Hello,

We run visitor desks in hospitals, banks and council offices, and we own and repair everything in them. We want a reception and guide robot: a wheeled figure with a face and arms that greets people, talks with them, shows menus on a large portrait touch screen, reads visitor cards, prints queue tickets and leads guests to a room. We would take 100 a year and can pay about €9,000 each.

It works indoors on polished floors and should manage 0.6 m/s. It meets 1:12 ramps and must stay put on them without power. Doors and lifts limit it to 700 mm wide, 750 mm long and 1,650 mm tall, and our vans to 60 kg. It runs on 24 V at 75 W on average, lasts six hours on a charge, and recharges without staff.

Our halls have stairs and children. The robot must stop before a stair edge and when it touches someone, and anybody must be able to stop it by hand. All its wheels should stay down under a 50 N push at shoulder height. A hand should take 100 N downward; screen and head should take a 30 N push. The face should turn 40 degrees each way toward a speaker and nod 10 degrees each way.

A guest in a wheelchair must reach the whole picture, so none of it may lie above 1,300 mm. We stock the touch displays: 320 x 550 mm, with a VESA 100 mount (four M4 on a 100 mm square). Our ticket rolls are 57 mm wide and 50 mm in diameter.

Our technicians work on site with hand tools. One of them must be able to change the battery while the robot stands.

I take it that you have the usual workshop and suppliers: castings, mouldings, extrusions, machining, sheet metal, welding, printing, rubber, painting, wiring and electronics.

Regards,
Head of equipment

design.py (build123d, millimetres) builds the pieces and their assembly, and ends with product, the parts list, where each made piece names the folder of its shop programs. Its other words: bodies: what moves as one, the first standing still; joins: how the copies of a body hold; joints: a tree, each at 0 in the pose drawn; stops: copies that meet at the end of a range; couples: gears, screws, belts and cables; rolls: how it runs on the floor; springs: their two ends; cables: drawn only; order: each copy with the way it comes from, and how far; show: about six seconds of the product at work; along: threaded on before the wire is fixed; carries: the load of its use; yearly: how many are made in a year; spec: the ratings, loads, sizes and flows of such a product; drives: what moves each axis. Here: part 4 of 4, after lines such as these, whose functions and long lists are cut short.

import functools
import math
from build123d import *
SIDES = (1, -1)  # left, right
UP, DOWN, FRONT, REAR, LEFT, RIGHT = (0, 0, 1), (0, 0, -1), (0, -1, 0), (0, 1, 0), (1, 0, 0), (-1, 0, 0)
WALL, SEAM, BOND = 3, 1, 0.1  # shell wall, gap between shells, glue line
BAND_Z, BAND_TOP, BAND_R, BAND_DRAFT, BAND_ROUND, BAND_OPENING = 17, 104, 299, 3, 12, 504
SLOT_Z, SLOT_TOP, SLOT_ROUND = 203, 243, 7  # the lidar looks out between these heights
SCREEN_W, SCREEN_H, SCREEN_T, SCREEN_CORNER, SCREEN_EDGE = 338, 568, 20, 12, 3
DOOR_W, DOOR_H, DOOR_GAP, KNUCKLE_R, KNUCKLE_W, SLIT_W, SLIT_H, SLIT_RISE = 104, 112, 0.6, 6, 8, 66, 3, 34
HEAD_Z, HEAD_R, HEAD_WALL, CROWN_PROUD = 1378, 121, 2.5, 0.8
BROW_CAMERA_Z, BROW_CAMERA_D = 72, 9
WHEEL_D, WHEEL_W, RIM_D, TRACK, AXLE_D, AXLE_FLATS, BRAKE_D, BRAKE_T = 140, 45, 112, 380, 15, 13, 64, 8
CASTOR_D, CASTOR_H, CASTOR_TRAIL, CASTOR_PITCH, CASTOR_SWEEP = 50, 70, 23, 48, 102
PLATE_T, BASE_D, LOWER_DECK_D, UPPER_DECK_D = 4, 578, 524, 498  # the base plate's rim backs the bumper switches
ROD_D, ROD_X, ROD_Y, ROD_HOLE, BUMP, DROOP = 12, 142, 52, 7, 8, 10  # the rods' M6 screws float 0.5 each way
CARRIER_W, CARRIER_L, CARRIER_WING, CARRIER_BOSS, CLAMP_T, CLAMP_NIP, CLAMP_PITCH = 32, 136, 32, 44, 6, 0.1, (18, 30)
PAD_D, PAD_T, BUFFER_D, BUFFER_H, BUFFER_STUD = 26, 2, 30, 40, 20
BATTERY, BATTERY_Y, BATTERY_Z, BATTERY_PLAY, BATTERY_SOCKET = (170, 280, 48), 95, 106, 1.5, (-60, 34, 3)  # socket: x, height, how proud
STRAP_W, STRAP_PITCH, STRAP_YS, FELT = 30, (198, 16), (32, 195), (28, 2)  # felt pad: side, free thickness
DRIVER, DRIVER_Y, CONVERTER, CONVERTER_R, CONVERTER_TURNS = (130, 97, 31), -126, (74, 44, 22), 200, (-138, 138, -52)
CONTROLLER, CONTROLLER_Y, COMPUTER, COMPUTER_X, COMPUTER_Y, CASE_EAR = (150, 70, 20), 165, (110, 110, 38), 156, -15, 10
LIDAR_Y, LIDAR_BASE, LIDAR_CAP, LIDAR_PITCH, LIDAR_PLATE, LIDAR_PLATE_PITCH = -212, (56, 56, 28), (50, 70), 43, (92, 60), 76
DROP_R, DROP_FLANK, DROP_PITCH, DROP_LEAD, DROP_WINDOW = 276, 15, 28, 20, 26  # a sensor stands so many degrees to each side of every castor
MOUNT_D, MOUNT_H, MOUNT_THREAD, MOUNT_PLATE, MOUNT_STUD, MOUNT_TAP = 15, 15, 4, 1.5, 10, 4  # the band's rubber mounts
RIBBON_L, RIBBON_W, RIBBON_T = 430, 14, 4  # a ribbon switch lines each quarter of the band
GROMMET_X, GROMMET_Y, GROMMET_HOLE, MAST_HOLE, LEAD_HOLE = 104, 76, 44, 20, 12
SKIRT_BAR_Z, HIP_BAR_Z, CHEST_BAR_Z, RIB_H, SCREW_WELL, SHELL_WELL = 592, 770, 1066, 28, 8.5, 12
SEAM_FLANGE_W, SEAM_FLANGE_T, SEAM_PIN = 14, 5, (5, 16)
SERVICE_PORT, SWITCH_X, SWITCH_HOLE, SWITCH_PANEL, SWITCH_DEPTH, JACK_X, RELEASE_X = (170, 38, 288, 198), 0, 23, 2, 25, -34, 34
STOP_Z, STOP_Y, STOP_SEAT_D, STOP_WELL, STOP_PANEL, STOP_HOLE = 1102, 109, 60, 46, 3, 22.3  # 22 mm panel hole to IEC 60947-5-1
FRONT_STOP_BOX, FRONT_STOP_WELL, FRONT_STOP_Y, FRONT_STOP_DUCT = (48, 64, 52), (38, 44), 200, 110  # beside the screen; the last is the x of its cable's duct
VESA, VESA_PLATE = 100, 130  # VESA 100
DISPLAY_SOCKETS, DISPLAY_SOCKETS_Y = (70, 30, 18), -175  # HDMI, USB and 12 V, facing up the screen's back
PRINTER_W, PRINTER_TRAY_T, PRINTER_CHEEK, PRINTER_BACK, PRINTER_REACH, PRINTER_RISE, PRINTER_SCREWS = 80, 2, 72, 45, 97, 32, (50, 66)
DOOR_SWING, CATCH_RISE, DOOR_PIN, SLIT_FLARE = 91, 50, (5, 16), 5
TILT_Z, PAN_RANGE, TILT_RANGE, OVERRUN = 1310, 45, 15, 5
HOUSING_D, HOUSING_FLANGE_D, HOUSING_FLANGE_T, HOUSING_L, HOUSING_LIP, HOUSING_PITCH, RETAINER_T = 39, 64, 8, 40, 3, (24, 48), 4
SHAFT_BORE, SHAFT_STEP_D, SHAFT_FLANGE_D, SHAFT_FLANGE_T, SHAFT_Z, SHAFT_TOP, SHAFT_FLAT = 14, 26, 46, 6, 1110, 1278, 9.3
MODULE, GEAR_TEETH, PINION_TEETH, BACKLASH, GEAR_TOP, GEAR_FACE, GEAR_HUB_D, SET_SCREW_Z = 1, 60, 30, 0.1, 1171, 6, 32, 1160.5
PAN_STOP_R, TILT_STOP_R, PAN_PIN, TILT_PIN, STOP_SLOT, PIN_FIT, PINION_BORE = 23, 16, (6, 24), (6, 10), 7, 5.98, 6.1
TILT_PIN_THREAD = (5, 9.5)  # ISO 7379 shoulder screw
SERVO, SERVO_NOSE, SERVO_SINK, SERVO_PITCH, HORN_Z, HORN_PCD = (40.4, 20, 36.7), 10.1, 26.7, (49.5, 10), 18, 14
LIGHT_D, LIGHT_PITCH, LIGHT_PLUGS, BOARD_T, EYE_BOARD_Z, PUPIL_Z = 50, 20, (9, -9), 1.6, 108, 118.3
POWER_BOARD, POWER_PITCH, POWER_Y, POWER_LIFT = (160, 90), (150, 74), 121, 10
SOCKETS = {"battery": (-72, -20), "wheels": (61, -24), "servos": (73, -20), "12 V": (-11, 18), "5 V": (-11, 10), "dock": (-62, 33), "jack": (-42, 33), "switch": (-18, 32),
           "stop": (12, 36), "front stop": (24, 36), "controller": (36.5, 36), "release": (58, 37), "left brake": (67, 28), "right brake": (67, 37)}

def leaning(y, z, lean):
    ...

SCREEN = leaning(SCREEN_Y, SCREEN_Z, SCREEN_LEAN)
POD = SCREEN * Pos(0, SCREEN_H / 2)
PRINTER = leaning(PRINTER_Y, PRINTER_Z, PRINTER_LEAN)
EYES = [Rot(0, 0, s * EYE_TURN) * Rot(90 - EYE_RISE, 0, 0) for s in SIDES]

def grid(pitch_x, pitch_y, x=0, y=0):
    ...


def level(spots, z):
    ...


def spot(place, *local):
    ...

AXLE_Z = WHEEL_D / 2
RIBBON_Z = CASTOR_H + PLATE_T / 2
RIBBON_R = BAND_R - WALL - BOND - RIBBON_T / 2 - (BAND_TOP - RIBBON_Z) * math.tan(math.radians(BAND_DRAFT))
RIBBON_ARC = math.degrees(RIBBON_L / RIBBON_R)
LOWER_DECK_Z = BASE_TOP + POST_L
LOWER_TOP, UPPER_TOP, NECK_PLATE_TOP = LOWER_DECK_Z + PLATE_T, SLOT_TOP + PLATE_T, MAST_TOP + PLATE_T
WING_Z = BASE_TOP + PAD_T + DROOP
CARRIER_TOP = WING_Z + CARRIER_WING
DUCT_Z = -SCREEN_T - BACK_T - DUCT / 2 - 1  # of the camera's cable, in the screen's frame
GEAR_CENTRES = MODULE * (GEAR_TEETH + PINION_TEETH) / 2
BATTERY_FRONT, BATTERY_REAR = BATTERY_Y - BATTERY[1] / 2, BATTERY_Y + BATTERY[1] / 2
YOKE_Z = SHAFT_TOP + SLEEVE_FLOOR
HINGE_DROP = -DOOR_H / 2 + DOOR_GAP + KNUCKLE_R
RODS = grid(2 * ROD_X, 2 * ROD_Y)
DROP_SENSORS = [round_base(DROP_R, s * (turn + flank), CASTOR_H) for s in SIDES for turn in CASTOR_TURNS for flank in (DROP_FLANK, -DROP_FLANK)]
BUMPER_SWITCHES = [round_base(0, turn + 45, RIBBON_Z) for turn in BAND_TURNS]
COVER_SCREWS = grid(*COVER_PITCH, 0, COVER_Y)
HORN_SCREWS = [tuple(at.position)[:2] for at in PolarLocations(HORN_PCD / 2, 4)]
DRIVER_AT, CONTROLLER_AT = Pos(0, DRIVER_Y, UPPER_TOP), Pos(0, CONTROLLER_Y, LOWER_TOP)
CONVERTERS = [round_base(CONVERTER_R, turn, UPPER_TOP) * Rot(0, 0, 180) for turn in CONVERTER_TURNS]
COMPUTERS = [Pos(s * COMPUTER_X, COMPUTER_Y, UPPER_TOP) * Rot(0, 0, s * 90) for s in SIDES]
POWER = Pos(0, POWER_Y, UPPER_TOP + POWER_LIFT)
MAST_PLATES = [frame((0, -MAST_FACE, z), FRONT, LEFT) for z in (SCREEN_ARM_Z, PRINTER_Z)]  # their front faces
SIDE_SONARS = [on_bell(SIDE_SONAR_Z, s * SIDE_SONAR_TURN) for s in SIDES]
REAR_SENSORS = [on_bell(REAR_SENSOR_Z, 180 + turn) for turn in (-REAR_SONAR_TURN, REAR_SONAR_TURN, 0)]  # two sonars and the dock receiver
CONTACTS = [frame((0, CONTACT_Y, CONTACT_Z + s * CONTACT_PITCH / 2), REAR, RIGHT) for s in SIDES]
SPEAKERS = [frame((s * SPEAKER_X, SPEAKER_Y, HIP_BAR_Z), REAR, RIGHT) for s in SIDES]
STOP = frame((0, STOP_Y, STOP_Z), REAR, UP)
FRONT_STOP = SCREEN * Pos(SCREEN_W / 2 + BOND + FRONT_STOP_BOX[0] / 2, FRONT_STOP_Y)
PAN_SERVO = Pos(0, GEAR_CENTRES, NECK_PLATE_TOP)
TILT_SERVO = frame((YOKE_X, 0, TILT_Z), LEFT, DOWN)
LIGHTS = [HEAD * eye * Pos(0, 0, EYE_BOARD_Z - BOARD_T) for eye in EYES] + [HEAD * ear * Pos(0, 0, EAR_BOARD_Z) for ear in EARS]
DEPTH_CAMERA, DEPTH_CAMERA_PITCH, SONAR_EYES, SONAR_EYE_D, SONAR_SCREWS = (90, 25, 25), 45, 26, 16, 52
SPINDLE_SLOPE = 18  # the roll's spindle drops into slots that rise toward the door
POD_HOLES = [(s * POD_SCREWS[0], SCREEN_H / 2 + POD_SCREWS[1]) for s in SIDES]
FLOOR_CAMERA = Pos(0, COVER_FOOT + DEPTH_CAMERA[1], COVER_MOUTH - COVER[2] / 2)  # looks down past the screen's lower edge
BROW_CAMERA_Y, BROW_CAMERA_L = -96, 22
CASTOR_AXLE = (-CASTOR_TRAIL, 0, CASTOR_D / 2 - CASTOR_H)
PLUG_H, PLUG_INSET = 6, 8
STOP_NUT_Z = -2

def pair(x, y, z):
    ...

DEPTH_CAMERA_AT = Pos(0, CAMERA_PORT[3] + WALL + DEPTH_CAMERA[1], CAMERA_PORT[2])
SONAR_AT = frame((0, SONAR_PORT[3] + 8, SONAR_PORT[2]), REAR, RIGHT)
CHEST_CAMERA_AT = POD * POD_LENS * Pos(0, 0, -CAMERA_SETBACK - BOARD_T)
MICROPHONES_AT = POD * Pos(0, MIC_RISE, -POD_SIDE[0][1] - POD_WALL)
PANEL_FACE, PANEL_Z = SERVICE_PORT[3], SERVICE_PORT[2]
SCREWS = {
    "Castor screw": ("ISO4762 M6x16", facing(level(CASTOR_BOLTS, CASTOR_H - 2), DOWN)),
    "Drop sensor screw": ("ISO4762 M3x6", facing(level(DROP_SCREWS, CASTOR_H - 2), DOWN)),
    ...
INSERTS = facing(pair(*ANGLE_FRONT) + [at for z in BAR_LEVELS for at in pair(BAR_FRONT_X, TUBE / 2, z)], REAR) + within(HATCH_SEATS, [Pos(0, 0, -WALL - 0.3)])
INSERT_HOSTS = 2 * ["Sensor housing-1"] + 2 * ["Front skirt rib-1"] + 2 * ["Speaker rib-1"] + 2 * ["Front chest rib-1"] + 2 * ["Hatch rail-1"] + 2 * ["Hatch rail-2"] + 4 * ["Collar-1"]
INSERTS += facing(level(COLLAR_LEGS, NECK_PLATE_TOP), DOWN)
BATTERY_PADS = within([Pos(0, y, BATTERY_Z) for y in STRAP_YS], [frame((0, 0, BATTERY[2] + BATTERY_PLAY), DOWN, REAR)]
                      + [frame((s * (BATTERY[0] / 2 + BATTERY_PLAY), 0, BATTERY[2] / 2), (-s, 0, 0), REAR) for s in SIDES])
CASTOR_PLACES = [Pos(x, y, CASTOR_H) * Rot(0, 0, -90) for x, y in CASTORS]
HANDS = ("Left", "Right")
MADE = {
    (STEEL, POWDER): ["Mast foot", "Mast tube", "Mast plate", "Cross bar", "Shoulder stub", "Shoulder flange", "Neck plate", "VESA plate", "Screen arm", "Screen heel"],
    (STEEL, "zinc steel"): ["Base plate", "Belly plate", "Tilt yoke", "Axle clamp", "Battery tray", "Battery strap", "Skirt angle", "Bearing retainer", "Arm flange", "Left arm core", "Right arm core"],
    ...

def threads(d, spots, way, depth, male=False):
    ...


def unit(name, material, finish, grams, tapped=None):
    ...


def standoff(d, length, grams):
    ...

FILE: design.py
HUB_MOTOR = "brushless hub motor wheel 5.5 inch, 24 V 150 W, 4.5 N m, with Hall sensors, encoder and spring-applied brake of 3 N m"
CASTOR = "swivel castor, top plate 60 x 60, 50 x 20 rubber, 40 kg"
BAND_MOUNT = "rubber buffer mount 15 x 15 M4, stud 10 mm and tapped hole"
BUS_SERVO = "bus servo 65 g, 7.4 V, 270 deg, 3.2 N m, with magnetic encoder and disc horn"
STOP_BUTTON = "emergency stop button 22 mm, 40 mm head, twist release, 2 NC"
BOUGHT = {
    "Hub motor stator": unit(HUB_MOTOR, "steel", "steel", 1400),
    "Hub motor rotor": unit(HUB_MOTOR, "aluminium", "black paint", 900),
    "Tyre": unit(HUB_MOTOR, "rubber", "black rubber", 280),
    "Castor plate": unit(CASTOR, "zinc steel", "zinc steel", 86),
    "Castor fork": unit(CASTOR, "zinc steel", "zinc steel", 93),
    "Castor wheel": unit(CASTOR, "rubber", "grey", 33),
    "Bush": unit("linear ball bush 12 x 21 x 57, long, sealed, 657 N", "bearing steel", "ground steel", 80),
    "Band mount stud plate": unit(BAND_MOUNT, "zinc steel", "zinc steel", 2.9, threads(MOUNT_THREAD, [(0, 0, 0)], DOWN, MOUNT_STUD, True)),
    "Band mount rubber": {**unit(BAND_MOUNT, "rubber, 55 shore a", "black rubber", 2.4), "flexible": True},
    "Band mount nut plate": unit(BAND_MOUNT, "zinc steel", "zinc steel", 2.3, threads(MOUNT_THREAD, [(0, 0, MOUNT_H)], DOWN, MOUNT_TAP)),
    "Bumper switch": unit(f"self-adhesive ribbon switch {RIBBON_W} x {RIBBON_T} x {RIBBON_L}, closes at 5 N, 24 V 1 A, with 8k2 end resistor", "PVC", "black plastic", 38),
    "Bump buffer": unit("rubber buffer 30 x 40 with one M8 x 20 stud", "rubber", "black rubber", 52, threads(8, [(0, 0, 0)], DOWN, BUFFER_STUD, True)),
    "Battery pad": unit(f"self-adhesive felt pad {FELT[0]} x {FELT[0]} x {FELT[1]}", "felt", "dark grey", 0.4),
    "Door foam": unit("self-adhesive EPDM foam strip 50 x 6", "foam", "black rubber", 1.2),
    **{name: unit("black nylon cable tie 200 x 4.8", "pa66", "black plastic", 1.4) for name in ("Mast cable tie", "Arm cable tie")},
    "Cable duct": unit("self-adhesive mini trunking 16 x 16", "PVC", "white plastic", 15),
    **{name: unit(f"rubber grommet for a {hole} mm hole, {hole} x {hole - 6}, 4 mm panel", "rubber", "black rubber", grams)
       for name, hole, grams in (("Grommet", GROMMET_HOLE, 5), ("Mast grommet", MAST_HOLE, 2), ("Lead grommet", LEAD_HOLE, 1))},
    "Battery": unit("lithium-ion battery pack 24 V 25 Ah, 40 A, charge 10 A, with protection board, thermistor and XT60 socket", "cells in pvc", "#2a7fd4 plastic", 4800),
    "Wheel driver": unit("dual brushless servo driver 24 V, 2 x 15 A rated, 2 x 30 A peak, RS485", "aluminium", "black paint", 450),
    "Converter 12 V": unit("DC-DC converter 24 V to 12 V 10 A", "aluminium", "aluminium", 130),
    "Converter 5 V": unit("DC-DC converter 24 V to 5 V 5 A", "aluminium", "aluminium", 110),
    "Servo converter": unit("DC-DC converter 24 V to 7.4 V 10 A", "aluminium", "aluminium", 120),
    "Base controller": unit("chassis controller 24 V 3 W with inertial sensor, sonar, drop, bumper, dock, relay and servo ports", "aluminium", "dark grey paint", 240),
    "Navigation computer": unit("fanless compact computer 12 V 15 W", "aluminium", "black paint", 600),
    "Interface computer": unit("fanless Android computer 12 V 10 W with 2 x 5 W amplifier", "aluminium", "black paint", 450),
    "Lidar": unit("time-of-flight lidar 25 m, 5 V 2 W", "PC", "black plastic", 150, threads(3, level(grid(LIDAR_PITCH, LIDAR_PITCH), 0), UP, 8)),
    "Drop sensor": unit("infrared drop sensor 5 V", "ABS", "black plastic", 5),
    **{name: unit("USB depth camera 90 x 25 x 25, 5 V 2 W", "aluminium", "dark grey paint", 72, threads(3, pair(DEPTH_CAMERA_PITCH / 2, 0, 0), FRONT, 7))
       for name in ("Depth camera", "Floor camera")},
    "Front sonar": unit("ultrasonic ranging module 5 V, two 16 mm transducers", "FR4", "black plastic", 10),
    **{name: unit("closed ultrasonic sensor 12 mm, 5 V", "aluminium", "grey paint", 5) for name in ("Side sonar", "Rear sonar")},
    "Dock receiver": unit("infrared docking receiver 12 mm, 5 V", "PC", "black plastic", 3),
    "Touch display": unit("open-frame touch display 23.8 inch, 1920 x 1080, 12 V 20 W", "glass and steel", "#d3e0ea paint", 4000,
                          threads(4, level(grid(VESA, VESA), -SCREEN_T), UP, 8) + threads(3, level(POD_HOLES + COVER_SCREWS, -SCREEN_T), UP, 8)),
    "Chest camera": unit("USB board camera 2 megapixel, 5 V", "FR4", "black plastic", 8),
    "Brow camera": unit("USB bullet camera 9 x 22, 5 V", "aluminium", "black paint", 4),
    "Microphone array": unit("USB linear array of four microphones, 5 V", "FR4", "dark grey plastic", 8),
    "Loudspeaker": unit("full-range loudspeaker 52 x 52 x 30, 4 ohm, 5 W", "zinc steel", "black paint", 95),
    "Ticket printer": unit("kiosk thermal printer 58 mm with cutter, 12 V", "zinc steel", "dark grey paint", 320,
                           [t for s in SIDES for t in threads(3, [(s * PRINTER_W / 2, 0, z) for z in PRINTER_SCREWS], (-s, 0, 0), 8)]),
    "Paper roll": {**unit("thermal paper roll 57 x 50", "paper", "white paper", 85), "prop": True},
    "Card reader": unit("USB contactless card reader module, 5 V", "FR4", "green plastic", 15),
    "Servo case": unit(BUS_SERVO, "pa6, glass-filled", "black plastic", 61),
    "Servo output": unit(BUS_SERVO, "aluminium", "aluminium", 4, threads(3, level(HORN_SCREWS, HORN_Z), DOWN, 4)),
    "Stop button body": unit(STOP_BUTTON, "pa6", "black plastic", 14, threads(22, [(0, 0, -0.5)], DOWN, 12.5, True)),
    "Stop button head": unit(STOP_BUTTON, "pa6", "red plastic", 14),
    "Stop button nut": unit(STOP_BUTTON, "pa6", "grey plastic", 4, threads(22, [(0, 0, STOP_NUT_Z)], DOWN, 6)),
    "Stop button contacts": unit(STOP_BUTTON, "pa6", "grey plastic", 28),
    **{name: unit("round rocker switch, hole 23, on-off, 16 A 250 V", "pa6", "black plastic", 8) for name in ("Main switch", "Brake release switch")},
    "Tilt stop pin": unit("shoulder screw 6 x 10, M5, ISO 7379, 12.9", "alloy steel 12.9", "blackened steel", 5.9, threads(TILT_PIN_THREAD[0], [(0, 0, -2.4)], DOWN, TILT_PIN_THREAD[1] - 2.4, True)),
    "Charging socket": {"bought": "JACK 5.5x2.1"},
    "Socket nut": {"bought": "ISO4035 M8x1"},
    "Board standoff": standoff(3, POWER_LIFT, 2),
    "Floor standoff": standoff(4, SLOT_Z - WALL - LOWER_TOP, 11),
    "Circlip": {**unit("shaft circlip DIN 471 20 x 1.2, groove 19 x 1.3", "spring steel", "blackened steel", 1.3), "flexible": True},
    **{f"{axis} bearing {which} ring": {"bought": f"BEARING {size}"} for axis, size in (("Pan", 6804), ("Tilt", 626)) for which in ("inner", "outer")},
    **{name: {"bought": size} for name, size in (("Lock nut", "ISO7040 M6"), ("Insert", "INSERT M4x8"), ("Set screw", "ISO4026 M4x6"), ("Magnet", "MAGNET 6x3"))},
    **{name: unit(f"hardened dowel pin {d} m6 x {length}, steel, ISO 8734", "hardened steel, 60 HRC", "ground steel", grams)
       for name, (d, length), grams in (("Door pin", DOOR_PIN, 2.5), ("Seam pin", SEAM_PIN, 2.5), ("Pan stop pin", PAN_PIN, 5.3))},
    **{name: {"bought": size} for name, (size, places) in SCREWS.items()},
}


# ---------------------------------------------------------------- bodies, joins and joints

def numbered(name, first, last):
    return [f"{name}-{k}" for k in range(first, last + 1)]


def one(*names):
    return [f"{name}-1" for name in names]


def every(*names):
    return [copy for name in names for copy in numbered(name, 1, len(SCREWS[name][1]))]


WHEELS = ((1, "left", 1), (2, "right", -1))  # copy, name, side
BODIES = {
    "chassis": one("Base plate"),
    **{f"{name} carrier": [f"{piece}-{k}" for piece in ("Wheel carrier", "Axle clamp", "Hub motor stator", "Bump buffer")] + numbered("Bush", 2 * k - 1, 2 * k) + numbered("Axle screw", 4 * k - 3, 4 * k)
       for k, name, s in WHEELS},
    **{f"{name} wheel": [f"Hub motor rotor-{k}", f"Tyre-{k}"] for k, name, s in WHEELS},
    **{f"castor {part} {k}": [f"Castor {part}-{k}"] for k in range(1, 5) for part in ("fork", "wheel")},
    "pinion": one("Servo output", "Pan pinion") + every("Pinion screw"),
    "neck": one("Pan shaft", "Pan gear", "Set screw", "Inner spacer", "Circlip", "Neck sleeve", "Tilt yoke", "Idler housing", "Tilt bearing outer ring", "Tilt stop pin")
    + ["Servo case-2"] + numbered("Pan bearing inner ring", 1, 2) + every("Yoke screw", "Tilt servo screw", "Idler housing screw"),
    "head": one("Head frame", "Idler pin", "Tilt bearing inner ring", "Face shell", "Face bracket", "Rear head shell", "Crown", "Brow camera", "Mouth") + ["Servo output-2"] + numbered("Light board", 1, 4)
    + [f"{piece}-{k}" for piece in ("Eye lens", "Pupil", "Ear ring", "Ear disc") for k in (1, 2)]
    + every("Horn screw", "Idler screw", "Face screw", "Crown screw", "Eye board screw", "Ear board screw", "Ear screw"),
    "door": one("Printer door", "Card reader") + ["Magnet-2"] + numbered("Door pin", 1, 2),
    "stop button": one("Stop button head"),
    "front stop button": ["Stop button head-2"],
}

JOINS = [
    # MIG fillet welds of mast, screen arm and arm cores
    *[[f"Mast tube-{k}", other, "weld"] for k in (1, 2) for other in one("Mast foot", "Neck plate") + numbered("Mast plate", 1, 2) + numbered("Cross bar", 1, 3) + [f"Shoulder stub-{k}"]],
    *[[f"Shoulder stub-{k}", f"Shoulder flange-{k}", "weld"] for k in (1, 2)],
    *[["Screen arm-1", other, "weld"] for other in one("Screen heel", "VESA plate")],
    *[[f"{hand} arm core-1", f"Arm flange-{k}", "weld"] for k, hand in enumerate(HANDS, 1)],
    *[[f"{hand} {half}-1", f"{hand} arm core-1", "clamp"] for hand in HANDS for half in ("upper arm front", "upper arm rear", "forearm outer", "forearm inner")],
    *[[f"Bush-{k}", f"Wheel carrier-{(k + 1) // 2}", "glue"] for k in range(1, 5)],  # retaining compound: a press would pinch the balls
    *[[f"Insert-{k}", host, "press"] for k, host in enumerate(INSERT_HOSTS, 1)],  # knurled, and melted in with a hot tip
    ["Pan bearing inner ring-2", "Pan shaft-1", "press"],  # the other rings slide into place, and circlip and retainer shut them in
    *[[*one(a, b), "press"] for a, b in (("Tilt bearing outer ring", "Idler housing"), ("Tilt bearing inner ring", "Idler pin"), ("Pan stop pin", "Neck housing"))],
    # methacrylate on shells, lenses, pins and magnets; contact adhesive under rubber; adhesive tape under foam, felt, duct, ribbon switches and small boards
    *[[*one(piece, host), "glue"] for host, pieces in {
        "Bumper band": ("Contact block",), "Battery door": ("Door foam",), "Screen back": ("Cable duct",), "Screen bezel": ("Front stop box",),
        "Front skirt": ("Front skirt rib", "Sensor housing", "Printer housing"), "Rear skirt": ("Rear skirt rib", "Switch panel", "Hatch rail", "Dock receiver"),
        "Front torso": ("Speaker rib", "Front chest rib"), "Rear torso": ("Rear hip rib", "Rear chest rib", "Stop seat"), "Sensor housing": ("Camera pane", "Sonar pane"),
        "Camera housing": ("Microphone array",), "Printer door": ("Card reader",), "Printer housing": ("Magnet",), "Face shell": ("Mouth", "Face bracket"), "Crown": ("Brow camera",)}.items() for piece in pieces],
    *[[f"Battery pad-{k}", f"Battery strap-{(k + 2) // 3}", "glue"] for k in range(1, 7)],
    *[[switch, "Bumper band-1", "glue"] for switch in numbered("Bumper switch", 1, 4)],
    ["Cable duct-2", "Screen back-1", "glue"], ["Magnet-2", "Printer door-1", "glue"], ["Hatch rail-2", "Rear skirt-1", "glue"], *[[f"Rebound pad-{k}", "Base plate-1", "glue"] for k in range(1, 5)],
    *[[f"{piece}-{k}", host, "glue"] for k in (1, 2) for piece, host in (("Rear sonar", "Rear skirt-1"), ("Side sonar", "Front skirt-1"), ("Door pin", "Printer door-1"), ("Eye lens", "Face shell-1"), ("Pupil", f"Eye lens-{k}"))],
    *[[f"{shell} flange-{k}", f"{half} {shell.lower()}-1", "glue"] for shell in ("Skirt", "Torso") for k, half in enumerate(("Front", "Front", "Rear", "Rear"), 1)],
    *[[pin, flange, "glue"] for k, flange in enumerate(numbered("Skirt flange", 1, 2) + numbered("Torso flange", 1, 2), 1) for pin in numbered("Seam pin", 3 * k - 2, 3 * k)],
    *[[f"Ear disc-{k}", f"Ear ring-{k}", "snap"] for k in (1, 2)],
    *[[switch, "Switch panel-1", "snap"] for switch in one("Main switch", "Brake release switch")],
    *[[f"Mast cable tie-{k}", f"Mast tube-{2 - k % 2}", "tie"] for k in range(1, 7)], ["Arm cable tie-1", "Screen arm-1", "tie"],
]


def joint(name, kind, on, moves, at, axis, **more):
    return {"name": name, "type": kind, "on": on, "moves": moves, "at": at, "axis": axis, **more}


JOINTS = [
    *[joint(f"{name} suspension", "slide", "chassis", f"{name} carrier", (s * ROD_X, 0, WING_Z), UP, range=[-DROOP, BUMP]) for k, name, s in WHEELS],
    *[joint(f"{name} wheel", "hinge", f"{name} carrier", f"{name} wheel", (s * TRACK / 2, 0, AXLE_Z), LEFT) for k, name, s in WHEELS],
    *[joint(f"castor swivel {k}", "hinge", "chassis", f"castor fork {k}", spot(at, 0, 0, 0), UP) for k, at in enumerate(CASTOR_PLACES, 1)],
    *[joint(f"castor wheel {k}", "hinge", f"castor fork {k}", f"castor wheel {k}", spot(at, *CASTOR_AXLE), LEFT) for k, at in enumerate(CASTOR_PLACES, 1)],
    joint("head pan", "hinge", "chassis", "neck", (0, 0, SHAFT_TOP), UP, range=[-PAN_RANGE, PAN_RANGE]),
    joint("pan servo", "hinge", "chassis", "pinion", spot(PAN_SERVO, 0, 0, HORN_Z), UP),
    joint("head tilt", "hinge", "neck", "head", (0, 0, TILT_Z), LEFT, range=[-TILT_RANGE, TILT_RANGE]),
    # A hand swings the door, and two magnets keep it shut
    joint("printer door", "hinge", "chassis", "door", spot(PRINTER, 0, HINGE_DROP, -KNUCKLE_R), LEFT, range=[0, DOOR_SWING], holds_by="hand"),
    joint("stop button", "slide", "chassis", "stop button", spot(STOP, 0, 0, 0), FRONT, range=[0, 5], holds_by=one("Stop button body", "Stop button head")),
    joint("front stop button", "slide", "chassis", "front stop button", spot(FRONT_STOP, 0, 0, 0), tuple(SCREEN.z_axis.direction * -1), range=[0, 5], holds_by=["Stop button body-2", "Stop button head-2"]),
]


# ---------------------------------------------------------------- order of assembly

def put(what, way=UP, travel=100, **more):
    return {"put": [what] if isinstance(what, str) else what, "from": way, "travel": travel, **more}


def group(name, first, *steps):
    return {"group": name, "steps": [{"put": [first]}, *steps]}


def outward(place, sign=1):
    return tuple(round(sign * v, 6) for v in place.z_axis.direction)


def fasten(name, first=1, last=None):
    """A step for each way from which these screws are driven."""
    size, places = SCREWS[name]
    ways = {}
    for k in range(first, (last or len(places)) + 1):
        ways.setdefault(outward(places[k - 1]), []).append(f"{name}-{k}")
    return [put(names, way, float(size.split("x")[-1]) + 2) for way, names in ways.items()]


def singly(name, first, last):
    return [step for k in range(first, last + 1) for step in fasten(name, k, k)]


def inserts(host):
    return [put(f"Insert-{k}", outward(INSERTS[k - 1]), 12) for k, name in enumerate(INSERT_HOSTS, 1) if name == host]


def with_inserts(name, *steps):
    return group(name.lower(), f"{name}-1", *inserts(f"{name}-1"), *steps)


def wheel_unit(k, name):
    return group(f"{name} wheel unit", f"Wheel carrier-{k}", put(numbered("Bush", 2 * k - 1, 2 * k), UP, 40), put(f"Bump buffer-{k}", UP, 20),
                 put([f"{piece}-{k}" for piece in ("Hub motor stator", "Hub motor rotor", "Tyre")], DOWN), put(f"Axle clamp-{k}", DOWN), *fasten("Axle screw", 4 * k - 3, 4 * k),
                 put(numbered("Guide rod", 2 * k - 1, 2 * k)))


def arm(k, hand, s):
    return [group(f"{hand} arm", f"Arm flange-{k}", put(f"{hand} arm core-1", (s, 0, 0), 20), put(f"{hand} upper arm front-1", FRONT, 60), put(f"{hand} upper arm rear-1", REAR, 60),
                  *fasten("Upper arm screw", 4 * k - 3, 4 * k), put(f"{hand} forearm outer-1", (s, 0, 0), 60), put(f"{hand} forearm inner-1", (-s, 0, 0), 60),
                  *fasten("Forearm screw", 5 * k - 4, 5 * k), put(f"{hand} hand-1", FRONT, 60), *fasten("Wrist screw", k, k)),
            put(f"@{hand} arm", (s, 0, 0)), *singly("Shoulder screw", 4 * k - 3, 4 * k)]


BEHIND_SCREEN = outward(SCREEN, -1)
ORDER = [
    {"put": ["Base plate-1"]},
    *[put([f"Castor {part}-{k}" for part in ("plate", "fork", "wheel")], DOWN) for k in range(1, 5)], *fasten("Castor screw"), put(numbered("Lock nut", 1, 16), UP, 15),
    put(numbered("Drop sensor", 1, 8), DOWN), *fasten("Drop sensor screw"), put(numbered("Lead grommet", 1, 8), UP, 15),
    put(numbered("Band post", 1, 4), DOWN), *fasten("Band post screw"), *[put([f"Band mount {part}-{k}" for part in ("stud plate", "rubber", "nut plate")], DOWN, 15) for k in range(1, 5)],
    *[group(f"strap {k}", f"Battery strap-{k}", *[put(f"Battery pad-{n}", outward(BATTERY_PADS[n - 1]), 20) for n in range(3 * k - 2, 3 * k + 1)]) for k in (1, 2)],
    put("Battery tray-1"), *fasten("Tray screw"), put("@strap 1"), put("@strap 2"), *fasten("Strap screw"), put(numbered("Skirt angle", 5, 7)), *fasten("Bay angle screw"),
    # The rods come in their carrier, which holds them parallel and at its own pitch while their screws are tightened: the foot screws
    # by hand at first, and in the end each against its top screw.
    put(numbered("Rebound pad", 1, 4)), *[step for k, name, s in WHEELS for step in (wheel_unit(k, name), put(f"@{name} wheel unit", UP, 180))], *fasten("Rod foot screw"),
    put(numbered("Wheel spring", 1, 4)), put(numbered("Deck post", 1, 6)), *fasten("Post foot screw"),
    group("lidar", "Lidar plate-1", put("Lidar-1"), *fasten("Lidar screw")),
    group("lower deck", "Lower deck-1", put(numbered("Grommet", 1, 2), UP, 15), put(numbered("Floor standoff", 1, 4), UP, 15), put(numbered("Pillar", 1, 6)), *fasten("Pillar screw"),
          put("@lidar", DOWN), *fasten("Lidar plate screw"), put("Base controller-1"), *fasten("Controller screw")),
    put("@lower deck"), *fasten("Post top screw"), *fasten("Rod top screw"), put("Belly plate-1", DOWN), *fasten("Belly screw"), put("Lower shell-1", UP, 160), *fasten("Floor screw"),
    group("band", "Bumper band-1", *[put(f"Bumper switch-{k}", outward(at * Rot(90, 0, 0)), 30) for k, at in enumerate(BUMPER_SWITCHES, 1)],
          put("Contact block-1", REAR), put(numbered("Charge contact", 1, 2), REAR), *fasten("Contact screw")), put("@band", DOWN, 120), *fasten("Band screw"),
    group("upper deck", "Upper deck-1", put(numbered("Grommet", 3, 4), UP, 15), put("Slot wall-1", DOWN), *fasten("Slot wall screw"), put(numbered("Board standoff", 1, 6), UP, 15),
          put(numbered("Skirt angle", 1, 4)), *fasten("Angle screw"), put(one("Wheel driver", "Converter 12 V", "Converter 5 V", "Servo converter")), *fasten("Case screw")),
    put("@upper deck"), *fasten("Deck screw"),
    group("mast", "Mast foot-1", put("Mast tube-1"), put("Mast tube-2"), put(numbered("Mast plate", 1, 2), FRONT), put(numbered("Cross bar", 1, 3), REAR),
          *[put(f"Shoulder {part}-{k}", (s, 0, 0)) for part in ("stub", "flange") for k, name, s in WHEELS], put("Neck plate-1")),
    put("@mast"), *fasten("Mast screw"), put("Mast grommet-1", FRONT, 15),
    put(one("Navigation computer", "Interface computer", "Power board"), UP, 60), *fasten("Computer screw"), *fasten("Power board screw"),
    put("Printer tray-1", FRONT), *fasten("Printer tray screw"), put(numbered("Lock nut", 17, 20), REAR, 40), put("Ticket printer-1", FRONT), *fasten("Printer screw"),
    group("paper", "Paper spindle-1", put("Paper roll-1", LEFT)), put("@paper", outward(leaning(0, 0, SPINDLE_SLOPE)), 45),
    # The neck is built on the bench, where a tube presses the upper bearing on by its inner ring. On the mast it is pushed
    # toward the pinion onto a 0.15 shim between the teeth, and then screwed down from below.
    group("neck housing", "Neck housing-1", put("Pan stop pin-1")),
    group("pan shaft", "Pan shaft-1", put("Pan gear-1", DOWN), put("Set screw-1", LEFT, 30), put("Bearing retainer-1", DOWN), put(["Pan bearing outer ring-2", "Pan bearing inner ring-2"], DOWN),
          put(one("Inner spacer", "Bearing spacer"), DOWN), put(one("Pan bearing outer ring", "Pan bearing inner ring"), DOWN), put("Circlip-1", DOWN, 15), put("@neck housing", DOWN)),
    put(one("Servo case", "Servo output")), *fasten("Pan servo screw"), put("@pan shaft"), put("Pan pinion-1", UP, 30), *fasten("Pinion screw"),
    *[{"put": [screw], "path": [(0, 0, -45), (0, math.copysign(100, y), 0)]} for screw, (x, y) in zip(every("Neck housing screw"), grid(*HOUSING_PITCH))],
    with_inserts("Collar"), put("@collar", UP, 150), *singly("Collar screw", 1, 4),
    put("Neck sleeve-1"), put("Tilt yoke-1"), *fasten("Yoke screw"), put(["Servo case-2", "Servo output-2"], LEFT, 60), *fasten("Tilt servo screw"),
    group("idler", "Idler housing-1", put(one("Tilt bearing outer ring", "Tilt bearing inner ring"), RIGHT), put("Idler pin-1", RIGHT)), put("@idler"), *fasten("Idler housing screw"),
    put("Head frame-1", FRONT), *fasten("Horn screw"), *fasten("Idler screw"), put("Tilt stop pin-1", RIGHT, 30),
    group("face", "Face shell-1", put("Mouth-1", REAR, 130),
          *[step for k, eye in enumerate(EYES, 1) for step in (put(f"Eye lens-{k}", outward(eye), 20), put(f"Pupil-{k}", outward(eye), 20), put(f"Light board-{k}", REAR, 130))],
          *fasten("Eye board screw"), put("Face bracket-1", REAR, 130)),
    put("@face", FRONT, 150), *fasten("Face screw"),
    group("crown", "Crown-1", put("Brow camera-1", FRONT, 40)), put("@crown"), *fasten("Crown screw"), put("Rear head shell-1", REAR, 150),
    *[put(f"Ear ring-{k}", (s, 0, 0)) for k, name, s in WHEELS], *fasten("Ear screw"), *[put(f"Light board-{k + 2}", (s, 0, 0)) for k, name, s in WHEELS], *fasten("Ear board screw"),
    *[put(f"Ear disc-{k}", (s, 0, 0), 30) for k, name, s in WHEELS],
    *arm(1, "Left", 1), *arm(2, "Right", -1),
    with_inserts("Sensor housing", put(one("Camera pane", "Sonar pane"), FRONT, 70), put("Depth camera-1", UP, 60), *fasten("Depth camera screw", 1, 2), put("Front sonar-1", REAR), *fasten("Sonar screw")),
    group("door", "Printer door-1", put(["Magnet-2", "Card reader-1"], outward(PRINTER, -1), 20)),
    group("printer housing", "Printer housing-1", put("Magnet-1", outward(PRINTER), 20), put("@door", outward(PRINTER), 30), put("Door pin-1", RIGHT, 20), put("Door pin-2", LEFT, 20)),
    # The mast is the jig: the ribs are screwed to its cross bars first, and each shell is bonded to them in place, so the holes meet wherever the
    # bars were welded. The sensor housing places the front skirt, the flanges place the front torso on it, and the pins place the rear shells.
    with_inserts("Front skirt rib"), put("@front skirt rib", FRONT, 150), *fasten("Front skirt screw", 3, 4),
    group("front skirt", "Front skirt-1", *[put(f"Side sonar-{k}", outward(at, -1), 30) for k, at in enumerate(SIDE_SONARS, 1)], put("@sensor housing", REAR, 260),
          put("@printer housing", FRONT, 150), put(numbered("Skirt flange", 1, 2), REAR, 20), put(numbered("Seam pin", 1, 6), REAR, 20)),
    put("@front skirt", FRONT, 300), *fasten("Front skirt screw", 1, 2),
    with_inserts("Speaker rib", put(numbered("Loudspeaker", 1, 2), REAR, 150), *fasten("Speaker screw")), with_inserts("Front chest rib"),
    put("@speaker rib", FRONT, 180), put("@front chest rib", FRONT, 150), *fasten("Front torso screw"),
    group("front torso", "Front torso-1", put(numbered("Torso flange", 1, 2), REAR, 20), put(numbered("Seam pin", 7, 12), REAR, 20)), put("@front torso", FRONT, 350),
    group("screen cover", "Screen cover-1", put("Floor camera-1", outward(SCREEN), 40), *fasten("Depth camera screw", 3, 4)),
    group("screen arm", "Screen heel-1", put("Screen arm-1", FRONT), put("VESA plate-1", FRONT)),
    group("camera housing", "Camera housing-1", put("Microphone array-1", BEHIND_SCREEN, 60), put("Chest camera-1", outward(CHEST_CAMERA_AT, -1), 60), *fasten("Camera screw")),
    group("front stop", "Front stop box-1", put(["Stop button body-2", "Stop button head-2"], outward(SCREEN), 30), put("Stop button nut-2", BEHIND_SCREEN), put("Stop button contacts-2", BEHIND_SCREEN),
          put("Front stop lid-1", BEHIND_SCREEN), *fasten("Front stop lid screw")),
    group("screen", "Screen bezel-1", put("Touch display-1", BEHIND_SCREEN), put("Screen back-1", BEHIND_SCREEN), *fasten("Screen back screw"), put("@screen arm", BEHIND_SCREEN), *fasten("VESA screw"),
          put("@camera housing", BEHIND_SCREEN), *fasten("Camera housing screw"), put("Camera lid-1", BEHIND_SCREEN), *fasten("Camera lid screw"), put(numbered("Cable duct", 1, 2), BEHIND_SCREEN, 30),
          put("@screen cover", BEHIND_SCREEN, 40), *fasten("Screen cover screw"), put("@front stop", LEFT, 60)),
    put("@screen", FRONT, 300), *fasten("Screen arm screw"), {"put": numbered("Mast cable tie", 1, 6) + ["Arm cable tie-1"], "in_place": "tied"},
    with_inserts("Switch panel", put(one("Main switch", "Brake release switch", "Charging socket"), REAR, 70), put("Socket nut-1", FRONT, 20)),
    *[group(f"rail {k}", f"Hatch rail-{k}", *inserts(f"Hatch rail-{k}")) for k in (1, 2)],
    put(one("Rear skirt rib", "Rear hip rib", "Rear chest rib"), REAR), *fasten("Rear skirt screw", 3, 4), *fasten("Rear torso screw"),
    group("rear skirt", "Rear skirt-1", *[put(sensor, outward(at, -1), 30) for sensor, at in zip(("Rear sonar-1", "Rear sonar-2", "Dock receiver-1"), REAR_SENSORS)],
          *[put(part, FRONT, 260) for part in ("@switch panel", "@rail 1", "@rail 2")], put(numbered("Skirt flange", 3, 4), FRONT, 20)),
    put("@rear skirt", REAR, 300), *fasten("Rear skirt screw", 1, 2),
    group("rear torso", "Rear torso-1", put("Stop seat-1", REAR, 30), put(one("Stop button body", "Stop button head"), REAR, 30), put("Stop button nut-1", FRONT, 120), put("Stop button contacts-1", FRONT, 120),
          put(numbered("Torso flange", 3, 4), FRONT, 20)),
    put("@rear torso", REAR, 250), put("Hatch-1", REAR), *fasten("Hatch screw"),
    # The battery slides into the standing robot and is plugged in at its rear face.
    put("Battery-1", REAR, 360), group("battery door", "Battery door-1", put("Door foam-1", FRONT, 20)), put("@battery door", REAR), *fasten("Battery door screw"),
]


# ---------------------------------------------------------------- harness

def lead(d, colour, *way):
    """A cable through corner points, rounded at 3.2 diameters. A name among them is the body that carries the points after it."""
    body, corners = "chassis", []
    for item in way:
        if isinstance(item, str):
            body = item
        else:
            corners.append((body, Vector(item)))
    runs = [(b - a).normalized() for (_, a), (_, b) in zip(corners, corners[1:])]
    through = [(*corners[0], runs[0])]
    for (body, at), before, after in zip(corners[1:], runs, runs[1:]):
        tangent = max(3.2 * d * math.tan(math.radians(before.get_angle(after)) / 2), d)
        through += [(body, at - before * tangent, before), (body, at + after * tangent, after)]
    through.append((*corners[-1], runs[-1]))
    return {"d": d, "finish": f"{colour} rubber", "through": [[body, tuple(at), tuple(run)] for body, at, run in through]}


def twin(*way):
    """A red and a black core side by side."""
    return [lead(1.4, colour, *[at if isinstance(at, str) else Vector(at) + Vector(s, s, 0) / 2 for at in way]) for s, colour in zip(SIDES, ("red", "black"))]


def plug(at, size, along, z):
    """From a case's socket straight up to z."""
    x, y, top = spot(at, along, size[1] / 2 - PLUG_INSET, size[2] + PLUG_H)
    return [(x, y, top), (x, y, z)]


def socket(name, z):
    """From a socket of the power board straight up to z."""
    x, y, top = spot(POWER, *SOCKETS[name], BOARD_T)
    return [(x, y, top), (x, y, z)]


def riser(side, lane, z0, z1):
    """Through the decks' grommets in one of nine lanes."""
    x, y = side * (GROMMET_X + LANE * (lane % 3 - 1)), GROMMET_Y + LANE * (lane // 3 - 1)
    return [(x, y, z0), (x, y, z1)]


def controller(n, z):
    return plug(CONTROLLER_AT, CONTROLLER, 5.5 * n - 66, z)


def navigation(n, z):
    return plug(COMPUTERS[0], COMPUTER, 44 - 11 * n, z)


def interface(n, z):
    return plug(COMPUTERS[1], COMPUTER, 11 * n - 44, z)


def converter(k, side, z):
    """From a converter's input (-1) or output (1) straight up to z."""
    return plug(CONVERTERS[k], CONVERTER, side * 20, z)


def up_from_controller(n, lane, z, side=1):
    return controller(n, 224) + riser(side, lane, 224, z)


def to_rim(n, side, lane, strand, z):
    """From the controller down to z over the base plate; three strands share a lane."""
    return controller(n, 212) + [(x + side * 2.6 * strand, y, high) for x, y, high in riser(side, lane, 212, z)]


def front_rim(n, side, strand, y):
    """On forward to y, between a deck post and the wheel carrier."""
    return to_rim(n, side, 2, strand, RIM_Z) + [(side * (118 + 2.6 * strand), y, RIM_Z)]


def bumper_lead(k, z):
    """From height z down to the end of a ribbon switch."""
    end = BUMPER_SWITCHES[k] * Rot(0, 0, 1 - RIBBON_ARC / 2) * Pos(0, RIBBON_R)
    return [spot(end, 0, *at) for at in ((-22, z - RIBBON_Z), (0, 20), (0, RIBBON_W / 2))]


def switch_leads(name, x, d):
    """Two cores from a socket of the power board to a rocker's tabs."""
    return [lead(d, "red", *[(u + s * d, y, z) for u, y, z in socket(name, PANEL_Z + s * 3.5)], (x, PANEL_FACE - SWITCH_DEPTH - 14, PANEL_Z + s * 3.5), (x, PANEL_FACE - SWITCH_DEPTH, PANEL_Z + s * 3.5))
            for s in SIDES]


def battery_core(s, colour):
    """From one pin of the power board's XT60 down through the decks, and round the battery to its socket."""
    (plug_x, plug_y, plug_z), pin, aside = PACK_PLUG, s * XT60_PITCH / 2, s * POWER_CORE / 2
    run = riser(-1, 7, 298, plug_z) + level([(-120, 112), (-112, 256 + aside)], plug_z)
    return lead(POWER_CORE, colour, *[(x, y + pin, z) for x, y, z in socket("battery", 298)], *[(x - aside, y, z) for x, y, z in run],
                (plug_x + pin, run[-1][1], plug_z), (plug_x + pin, plug_y, plug_z))


def to_screen(s):
    """Up the back of the mast, out between its tubes, along under the screen arm and down into the screen cover."""
    turn = spot(SCREEN, s * 4, -18, PLUGS_Z)
    return [(s * 52, TRUNK_Y, TRUNK_Z), (s * 52, TRUNK_Y, 815), (s * 4, TRUNK_Y, 815), (s * 4, -45, 815), (s * 4, -45, turn[2]), turn]


def light_plug(k, y, back):
    return [spot(LIGHTS[k], 0, y, 0), spot(LIGHTS[k], 0, y, -back)]


def drop_lead(k):
    return [spot(DROP_SENSORS[k], 0, *at) for at in ((-DROP_LEAD, RIM_Z - CASTOR_H), (-DROP_LEAD, -9), (-7, -9))]


def up_the_neck(s):
    """Up the back of the mast, in between its tubes and through the hollow shaft."""
    return [(s * 44, TRUNK_Y, TRUNK_Z), (s * 44, TRUNK_Y, 985), (s * 3, TRUNK_Y, 1015), (s * 3, -2, 1042), "neck", (s * 3, -2, YOKE_Z + 8)]


def in_tray(x, y, z):
    return spot(MAST_PLATES[1], x, y, z)


LANE, TRUNK_Y, TRUNK_Z, RIM_Z, PLUGS_Z = 9, 23, 400, 152, -SCREEN_T - 10
ARM_CORNER = spot(SCREEN, 0, 20, DUCT_Z)  # where the camera's cable turns from the top of the screen arm into the duct
AXLE_END, BRAKE_X = ROD_X - CARRIER_W / 2, (TRACK - WHEEL_W - BRAKE_T - 1) / 2
PACK_PLUG = (BATTERY_SOCKET[0], BATTERY_REAR + BATTERY_SOCKET[2], BATTERY_Z + BATTERY_SOCKET[1])
POWER_CORE, XT60_PITCH, POLES = 4, 7.2, ((1, "red"), (-1, "black"))  # battery and wheel driver hang on single cores of 4 mm2
# Rails: the battery gives 24 V, 40 A, through the main fuse of 30 A. The dock charges at 6 A (150 W, against 58 W of standing load) through
#   a 10 A fuse, the socket at 4 A through a 5 A fuse. Each has its own diode, so neither makes the other live. The controller reads the socket,
#   and doesn't drive while a charger is plugged in.
#   Logic rail 24 V, 6 A, through a 10 A fuse and the main switch: base controller, relay coils, brakes, and the converters for 12 V, 10 A and 5 V, 5 A.
#   Drive rail 24 V, 24 A at the peak, through a 25 A fuse and two 35 A relays in series: wheel driver (21 A for 2 x 12 N m) and servo converter (3 A).
#   Each relay hangs on its own contact in both stop buttons, in series, behind the main switch. The controller closes them once a resistor has charged
#   the rail, and only if the copper between them reads dead, which shows that neither has welded.
#   Brakes 24 V, 2 x 0.4 A: a third relay on the stop buttons lifts them, and their springs give 86 N at the tyres, nearly twice the pull of a 1:12 ramp.
#   The brake release switch lifts them for pushing; while it is on, the controller leaves the drive rail open.
#   12 V: both computers, display, printer. 5 V: sonars, drop sensors, dock receiver, light boards. 7.4 V, 10 A: both servos (4 A each at stall).
# Each hub motor's phases, Hall sensors and encoder share one lead to the wheel driver; its brake has a lead to the power board. The servos and
# their encoders hang on the base controller's bus; sonars, drop sensors, bumper switches, dock receiver, dock voltage and both stop signals on
# its inputs. Lidar, depth camera and floor camera go to the navigation computer; display, the other cameras, microphones, loudspeakers,
# printer and card reader to the interface computer. There are no fans.
CABLES = [
    *[battery_core(s, colour) for s, colour in POLES],
    *switch_leads("switch", SWITCH_X, 2.5), *switch_leads("release", RELEASE_X, 2),
    lead(3, "red", *socket("jack", PANEL_Z), (JACK_X, PANEL_FACE - 21, PANEL_Z), (JACK_X, PANEL_FACE - 13, PANEL_Z)),
    *[lead(2.5, colour, *[(x + s * 1.5, y, z) for x, y, z in socket("dock", 292) + riser(-1, 6, 292, 94) + [(-76, 100, 94), (-76, 242, 94), (0, 250, 94), (0, BASE_D / 2 - 6, 94)]],
           (0, BASE_D / 2 - 6, at.position.Z), at.position) for s, colour, at in zip(SIDES, ("red", "black"), CONTACTS)],
    *[lead(POWER_CORE, colour, *[(x, y - s * 5, z) for x, y, z in socket("wheels", 306)], (10 + s * 3, 50, 306), *plug(DRIVER_AT, DRIVER, 10 + s * 3, 306)[::-1]) for s, colour in POLES],
    *[lead(4, "red", *socket(name, 306), *converter(k, -1, 306)[::-1]) for k, name in enumerate(("12 V", "5 V"))],
    lead(4, "red", *socket("servos", 326), (-72, 40, 326), *converter(2, -1, 326)[::-1]),
    lead(5, "grey", *socket("controller", 314), *riser(-1, 3, 314, 218), *controller(0, 218)[::-1]),
    lead(4, "yellow", *socket("front stop", 330), (-28, TRUNK_Y, TRUNK_Z), (-28, TRUNK_Y, 806), (12, TRUNK_Y, 806), (12, -45, 806), (12, -45, spot(SCREEN, 12, -18, PLUGS_Z)[2]),
         *[spot(SCREEN, x, y, PLUGS_Z) for x, y in ((12, -18), (FRONT_STOP_DUCT, -18), (FRONT_STOP_DUCT, FRONT_STOP_Y))], spot(FRONT_STOP, -10, 0, PLUGS_Z)),
    lead(4, "yellow", *socket("stop", 330), (-34, TRUNK_Y, TRUNK_Z), (-34, TRUNK_Y, 958), (-34, 38, 985), (-34, 38, STOP_Z), (-34, STOP_Y - 39, STOP_Z), (-19, STOP_Y - 39, STOP_Z)),
    lead(5, "orange", *interface(0, 312), *converter(0, 1, 312)[::-1]),  # 12 V
    lead(5, "orange", *interface(8, 318), *navigation(8, 318)[::-1]),  # 12 V and network between the computers
    lead(4, "orange", *up_from_controller(24, 8, 296), *converter(1, 1, 296)[::-1]),  # 5 V
    lead(4, "orange", *up_from_controller(1, 2, 302, -1), (-135, 45, 302), *converter(2, 1, 302)[::-1]),  # 7.4 V
    *[lead(6, "black", *plug(DRIVER_AT, DRIVER, s * 45, 308), (s * 85, -45, 308), *riser(s, 0, 308, 130), f"{name} carrier", (s * 104, 0, 120), (s * 104, 0, AXLE_Z), (s * AXLE_END, 0, AXLE_Z))
      for k, name, s in WHEELS],  # hub motors
    *[lead(3, "black", *socket(f"{name} brake", 320), *riser(s, 5, 320, 146), (s * BRAKE_X, GROMMET_Y, 146), f"{name} carrier", (s * BRAKE_X, 0, 136), (s * BRAKE_X, 0, AXLE_Z + BRAKE_D / 2))
      for k, name, s in WHEELS],  # their brakes
    lead(3, "grey", *up_from_controller(2, 1, 298, -1), (-10, 50, 298), *plug(DRIVER_AT, DRIVER, -10, 298)[::-1]),  # RS485
    *[lead(2.5, "grey", *to_rim(n + k, s, 8, k - 1, RIM_Z), *drop_lead(first + k)) for s, n, first in ((1, 14, 0), (-1, 4, 4)) for k in (0, 1)],
    *[lead(2.5, "grey", *front_rim(n + k, s, -k, -140), *drop_lead(first + k)) for s, n, first in ((1, 16, 2), (-1, 6, 6)) for k in (0, 1)],
    *twin(*front_rim(18, 1, 1, -150), *bumper_lead(0, RIM_Z)),
    *twin(*to_rim(19, 1, 8, 1, RIM_Z), (230, 85, RIM_Z), *bumper_lead(1, RIM_Z)),
    *twin(*to_rim(8, -1, 4, 0, 100), (-82, 76, 100), (-82, 246, 100), *bumper_lead(2, 100)),
    *twin(*front_rim(9, -1, 1, -90), (-230, -90, RIM_Z), *bumper_lead(3, RIM_Z)),
    *[lead(3, "grey", *controller(n, 212), spot(at, 0, 0, -30), spot(at, 0, 0, -16)) for n, at in zip((13, 10, 11), REAR_SENSORS)],
    lead(4, "blue", *up_from_controller(23, 2, 308), *navigation(0, 308)[::-1]),  # controller to navigation computer
    lead(4, "blue", *navigation(1, 316), *riser(1, 1, 316, 184), (125, -150, 184), (0, -150, 184), (0, LIDAR_Y + LIDAR_BASE[1] / 2, 184)),

    lead(4, "black", *navigation(2, 335), *to_screen(1), spot(SCREEN, 4, -90, PLUGS_Z), *[spot(SCREEN * FLOOR_CAMERA, 40, y, 0) for y in (110, 0)]),  # floor camera
    lead(4, "blue", *navigation(7, 370), spot(DEPTH_CAMERA_AT, 25, -8, 30), spot(DEPTH_CAMERA_AT, 25, -8, DEPTH_CAMERA[2] / 2)),
    lead(3, "grey", *up_from_controller(12, 3, 292), (75, 40, 292), (75, -150, 292), (0, -165, 292), spot(SONAR_AT, 0, 0, 16), spot(SONAR_AT, 0, 0, BOARD_T)),
    *[lead(3, "grey", *up_from_controller(n, 4, 330, s), (s * 85, -30, 330), (*spot(at, 0, 0, -34)[:2], 330), spot(at, 0, 0, -34), spot(at, 0, 0, -16))
      for s, n, at in zip(SIDES, (22, 3), SIDE_SONARS)],
    lead(3, "black", *up_from_controller(20, 6, 345), (36, TRUNK_Y, TRUNK_Z), (36, TRUNK_Y, 1085), spot(PAN_SERVO, 36, 0, -22), spot(PAN_SERVO, SERVO_NOSE, 0, -22)),  # servo bus
    lead(3, "black", spot(PAN_SERVO, 0, 0, -SERVO_SINK), (0, GEAR_CENTRES, 1092), (0, 3, 1092), "neck", (0, 3, TILT_Z - 22), (-8, 3, TILT_Z), spot(TILT_SERVO, 0, 3, -SERVO_SINK)),
    *twin(*up_from_controller(21, 7, 350), *up_the_neck(1), (-6, -22, TILT_Z + 10), "head", (24, -30, HEAD_Z), *light_plug(0, LIGHT_PLUGS[1], 30)[::-1]),  # lights
    *[core for k, s in enumerate(SIDES) for core in twin("head", *light_plug(k, LIGHT_PLUGS[0], 20), (s * 75, -62, HEAD_Z + 15), *light_plug(k + 2, s * LIGHT_PLUGS[0], 33)[::-1])],
    *twin("head", spot(LIGHTS[2], 0, LIGHT_PLUGS[1], 0), spot(LIGHTS[3], 0, LIGHT_PLUGS[0], 0)),
    lead(3, "blue", *interface(1, 340), *up_the_neck(-1), (-18, -6, TILT_Z + 10), "head", (0, -25, HEAD_Z + BROW_CAMERA_Z), (0, BROW_CAMERA_Y + BROW_CAMERA_L, HEAD_Z + BROW_CAMERA_Z)),
    lead(6, "black", *interface(2, 335), *to_screen(-1), spot(SCREEN, -4, DISPLAY_SOCKETS_Y + DISPLAY_SOCKETS[1] / 2, PLUGS_Z)),  # display
    lead(4, "black", *interface(3, 350), in_tray(-70, -60, -70), in_tray(0, 0, -70), in_tray(0, 0, 24), in_tray(0, PRINTER_RISE, 24), in_tray(0, PRINTER_RISE, PRINTER_BACK)),  # printer
    lead(4, "black", *interface(4, 335), (-59.5, -5, TRUNK_Z), (-59.5, -5, ARM_CORNER[2] - 30), (-48, -42, ARM_CORNER[2]), (0, -42, ARM_CORNER[2]), ARM_CORNER,
         spot(POD, 0, -20, DUCT_Z), spot(POD, 0, 12, -40), spot(CHEST_CAMERA_AT, 0, 0, 0)),  # chest camera, with the microphones on its hub
    lead(2, "blue", spot(CHEST_CAMERA_AT, 6, -6, 0), spot(CHEST_CAMERA_AT, 6, -6, -12), spot(MICROPHONES_AT, 30, 0, -24), spot(MICROPHONES_AT, 30, 0, -BOARD_T)),
    *[core for k, (s, at, z) in enumerate(zip(SIDES, SPEAKERS, (360, 368))) for core in twin(*interface(5 + k, z), (s * 56, -34, z), (s * 56, -34, HIP_BAR_Z), spot(at, 0, 0, 55), spot(at, 0, 0, 30))],
    lead(2.5, "blue", *interface(7, 375), (-20, -115, 385), (0, -140, 398), "door", spot(PRINTER, 0, -20, -22), spot(PRINTER, 0, -20, -WALL - 5)),  # card reader
]

product = {
    "name": "Reception and guide robot",
    "yearly": 100,
    "pieces": {**{name: {"folder": name.lower().replace(" ", "_"), "material": material, "finish": finish} for (material, finish), names in MADE.items() for name in names}, **BOUGHT},
    "bodies": BODIES,
    "joins": JOINS,
    "joints": JOINTS,
    "stops": [*[{"joint": f"{name} suspension", "at": BUMP, "between": [f"Bump buffer-{k}", "Lower deck-1"]} for k, name, s in WHEELS],
              *[{"joint": f"{name} suspension", "at": -DROOP, "between": [f"Wheel carrier-{k}", f"Rebound pad-{2 * k}"]} for k, name, s in WHEELS],
              *[{"joint": "printer door", "at": at, "between": one("Printer door", "Printer housing")} for at in (0, DOOR_SWING)]],
    "couples": [{"follows": "pan servo", "drive": "head pan", "ratio": -GEAR_TEETH / PINION_TEETH, "between": one("Pan pinion", "Pan gear")}],
    "springs": [{"copy": f"Wheel spring-{k}", "from": ["left carrier" if x > 0 else "right carrier", (x, y, CARRIER_TOP)], "to": ["chassis", (x, y, LOWER_DECK_Z)]} for k, (x, y) in enumerate(RODS, 1)],
    "rolls": {"along": FRONT, "wheels": [[f"{name} wheel", f"Tyre-{k}"] for k, name, s in WHEELS] + [[f"castor wheel {k}", f"Castor wheel-{k}"] for k in range(1, 5)]},
    "drives": [*[{"joint": f"{name} wheel", "by": [f"Hub motor stator-{k}", f"Hub motor rotor-{k}"], "rated": 4.5, "peak": 12, "speed": 570, "brake": True} for k, name, s in WHEELS],
               {"joint": "head pan", "by": ["Servo case-1", "Servo output-1"], "rated": 1.9, "peak": 6, "speed": 60},
               {"joint": "head tilt", "by": ["Servo case-2", "Servo output-2"], "rated": 1, "peak": 3.2, "speed": 40}],
    "cables": CABLES,
    "order": ORDER,
    "carries": [{"on": ["Touch display-1"], "newtons": 30, "way": BEHIND_SCREEN}],  # a guest's touch
    "show": [{"light": True, "seconds": 0.3}, {"move": {"roll": 450}, "seconds": 1.5}, {"move": {"head pan": 40}, "seconds": 0.8}, {"move": {"head tilt": 14}, "seconds": 0.5},
             {"move": {"head pan": -40, "head tilt": -10}, "seconds": 1.5}, {"move": {"head pan": 0, "head tilt": 0, "roll": 0}, "seconds": 1.5}],
    "spec": {"size": [2 * BAND_R, None, 1500], "grams": 54000, "volts": 24, "watts": 75, "run_hours": 6, "mates": [["VESA plate-1", "VESA 100"]]},
}
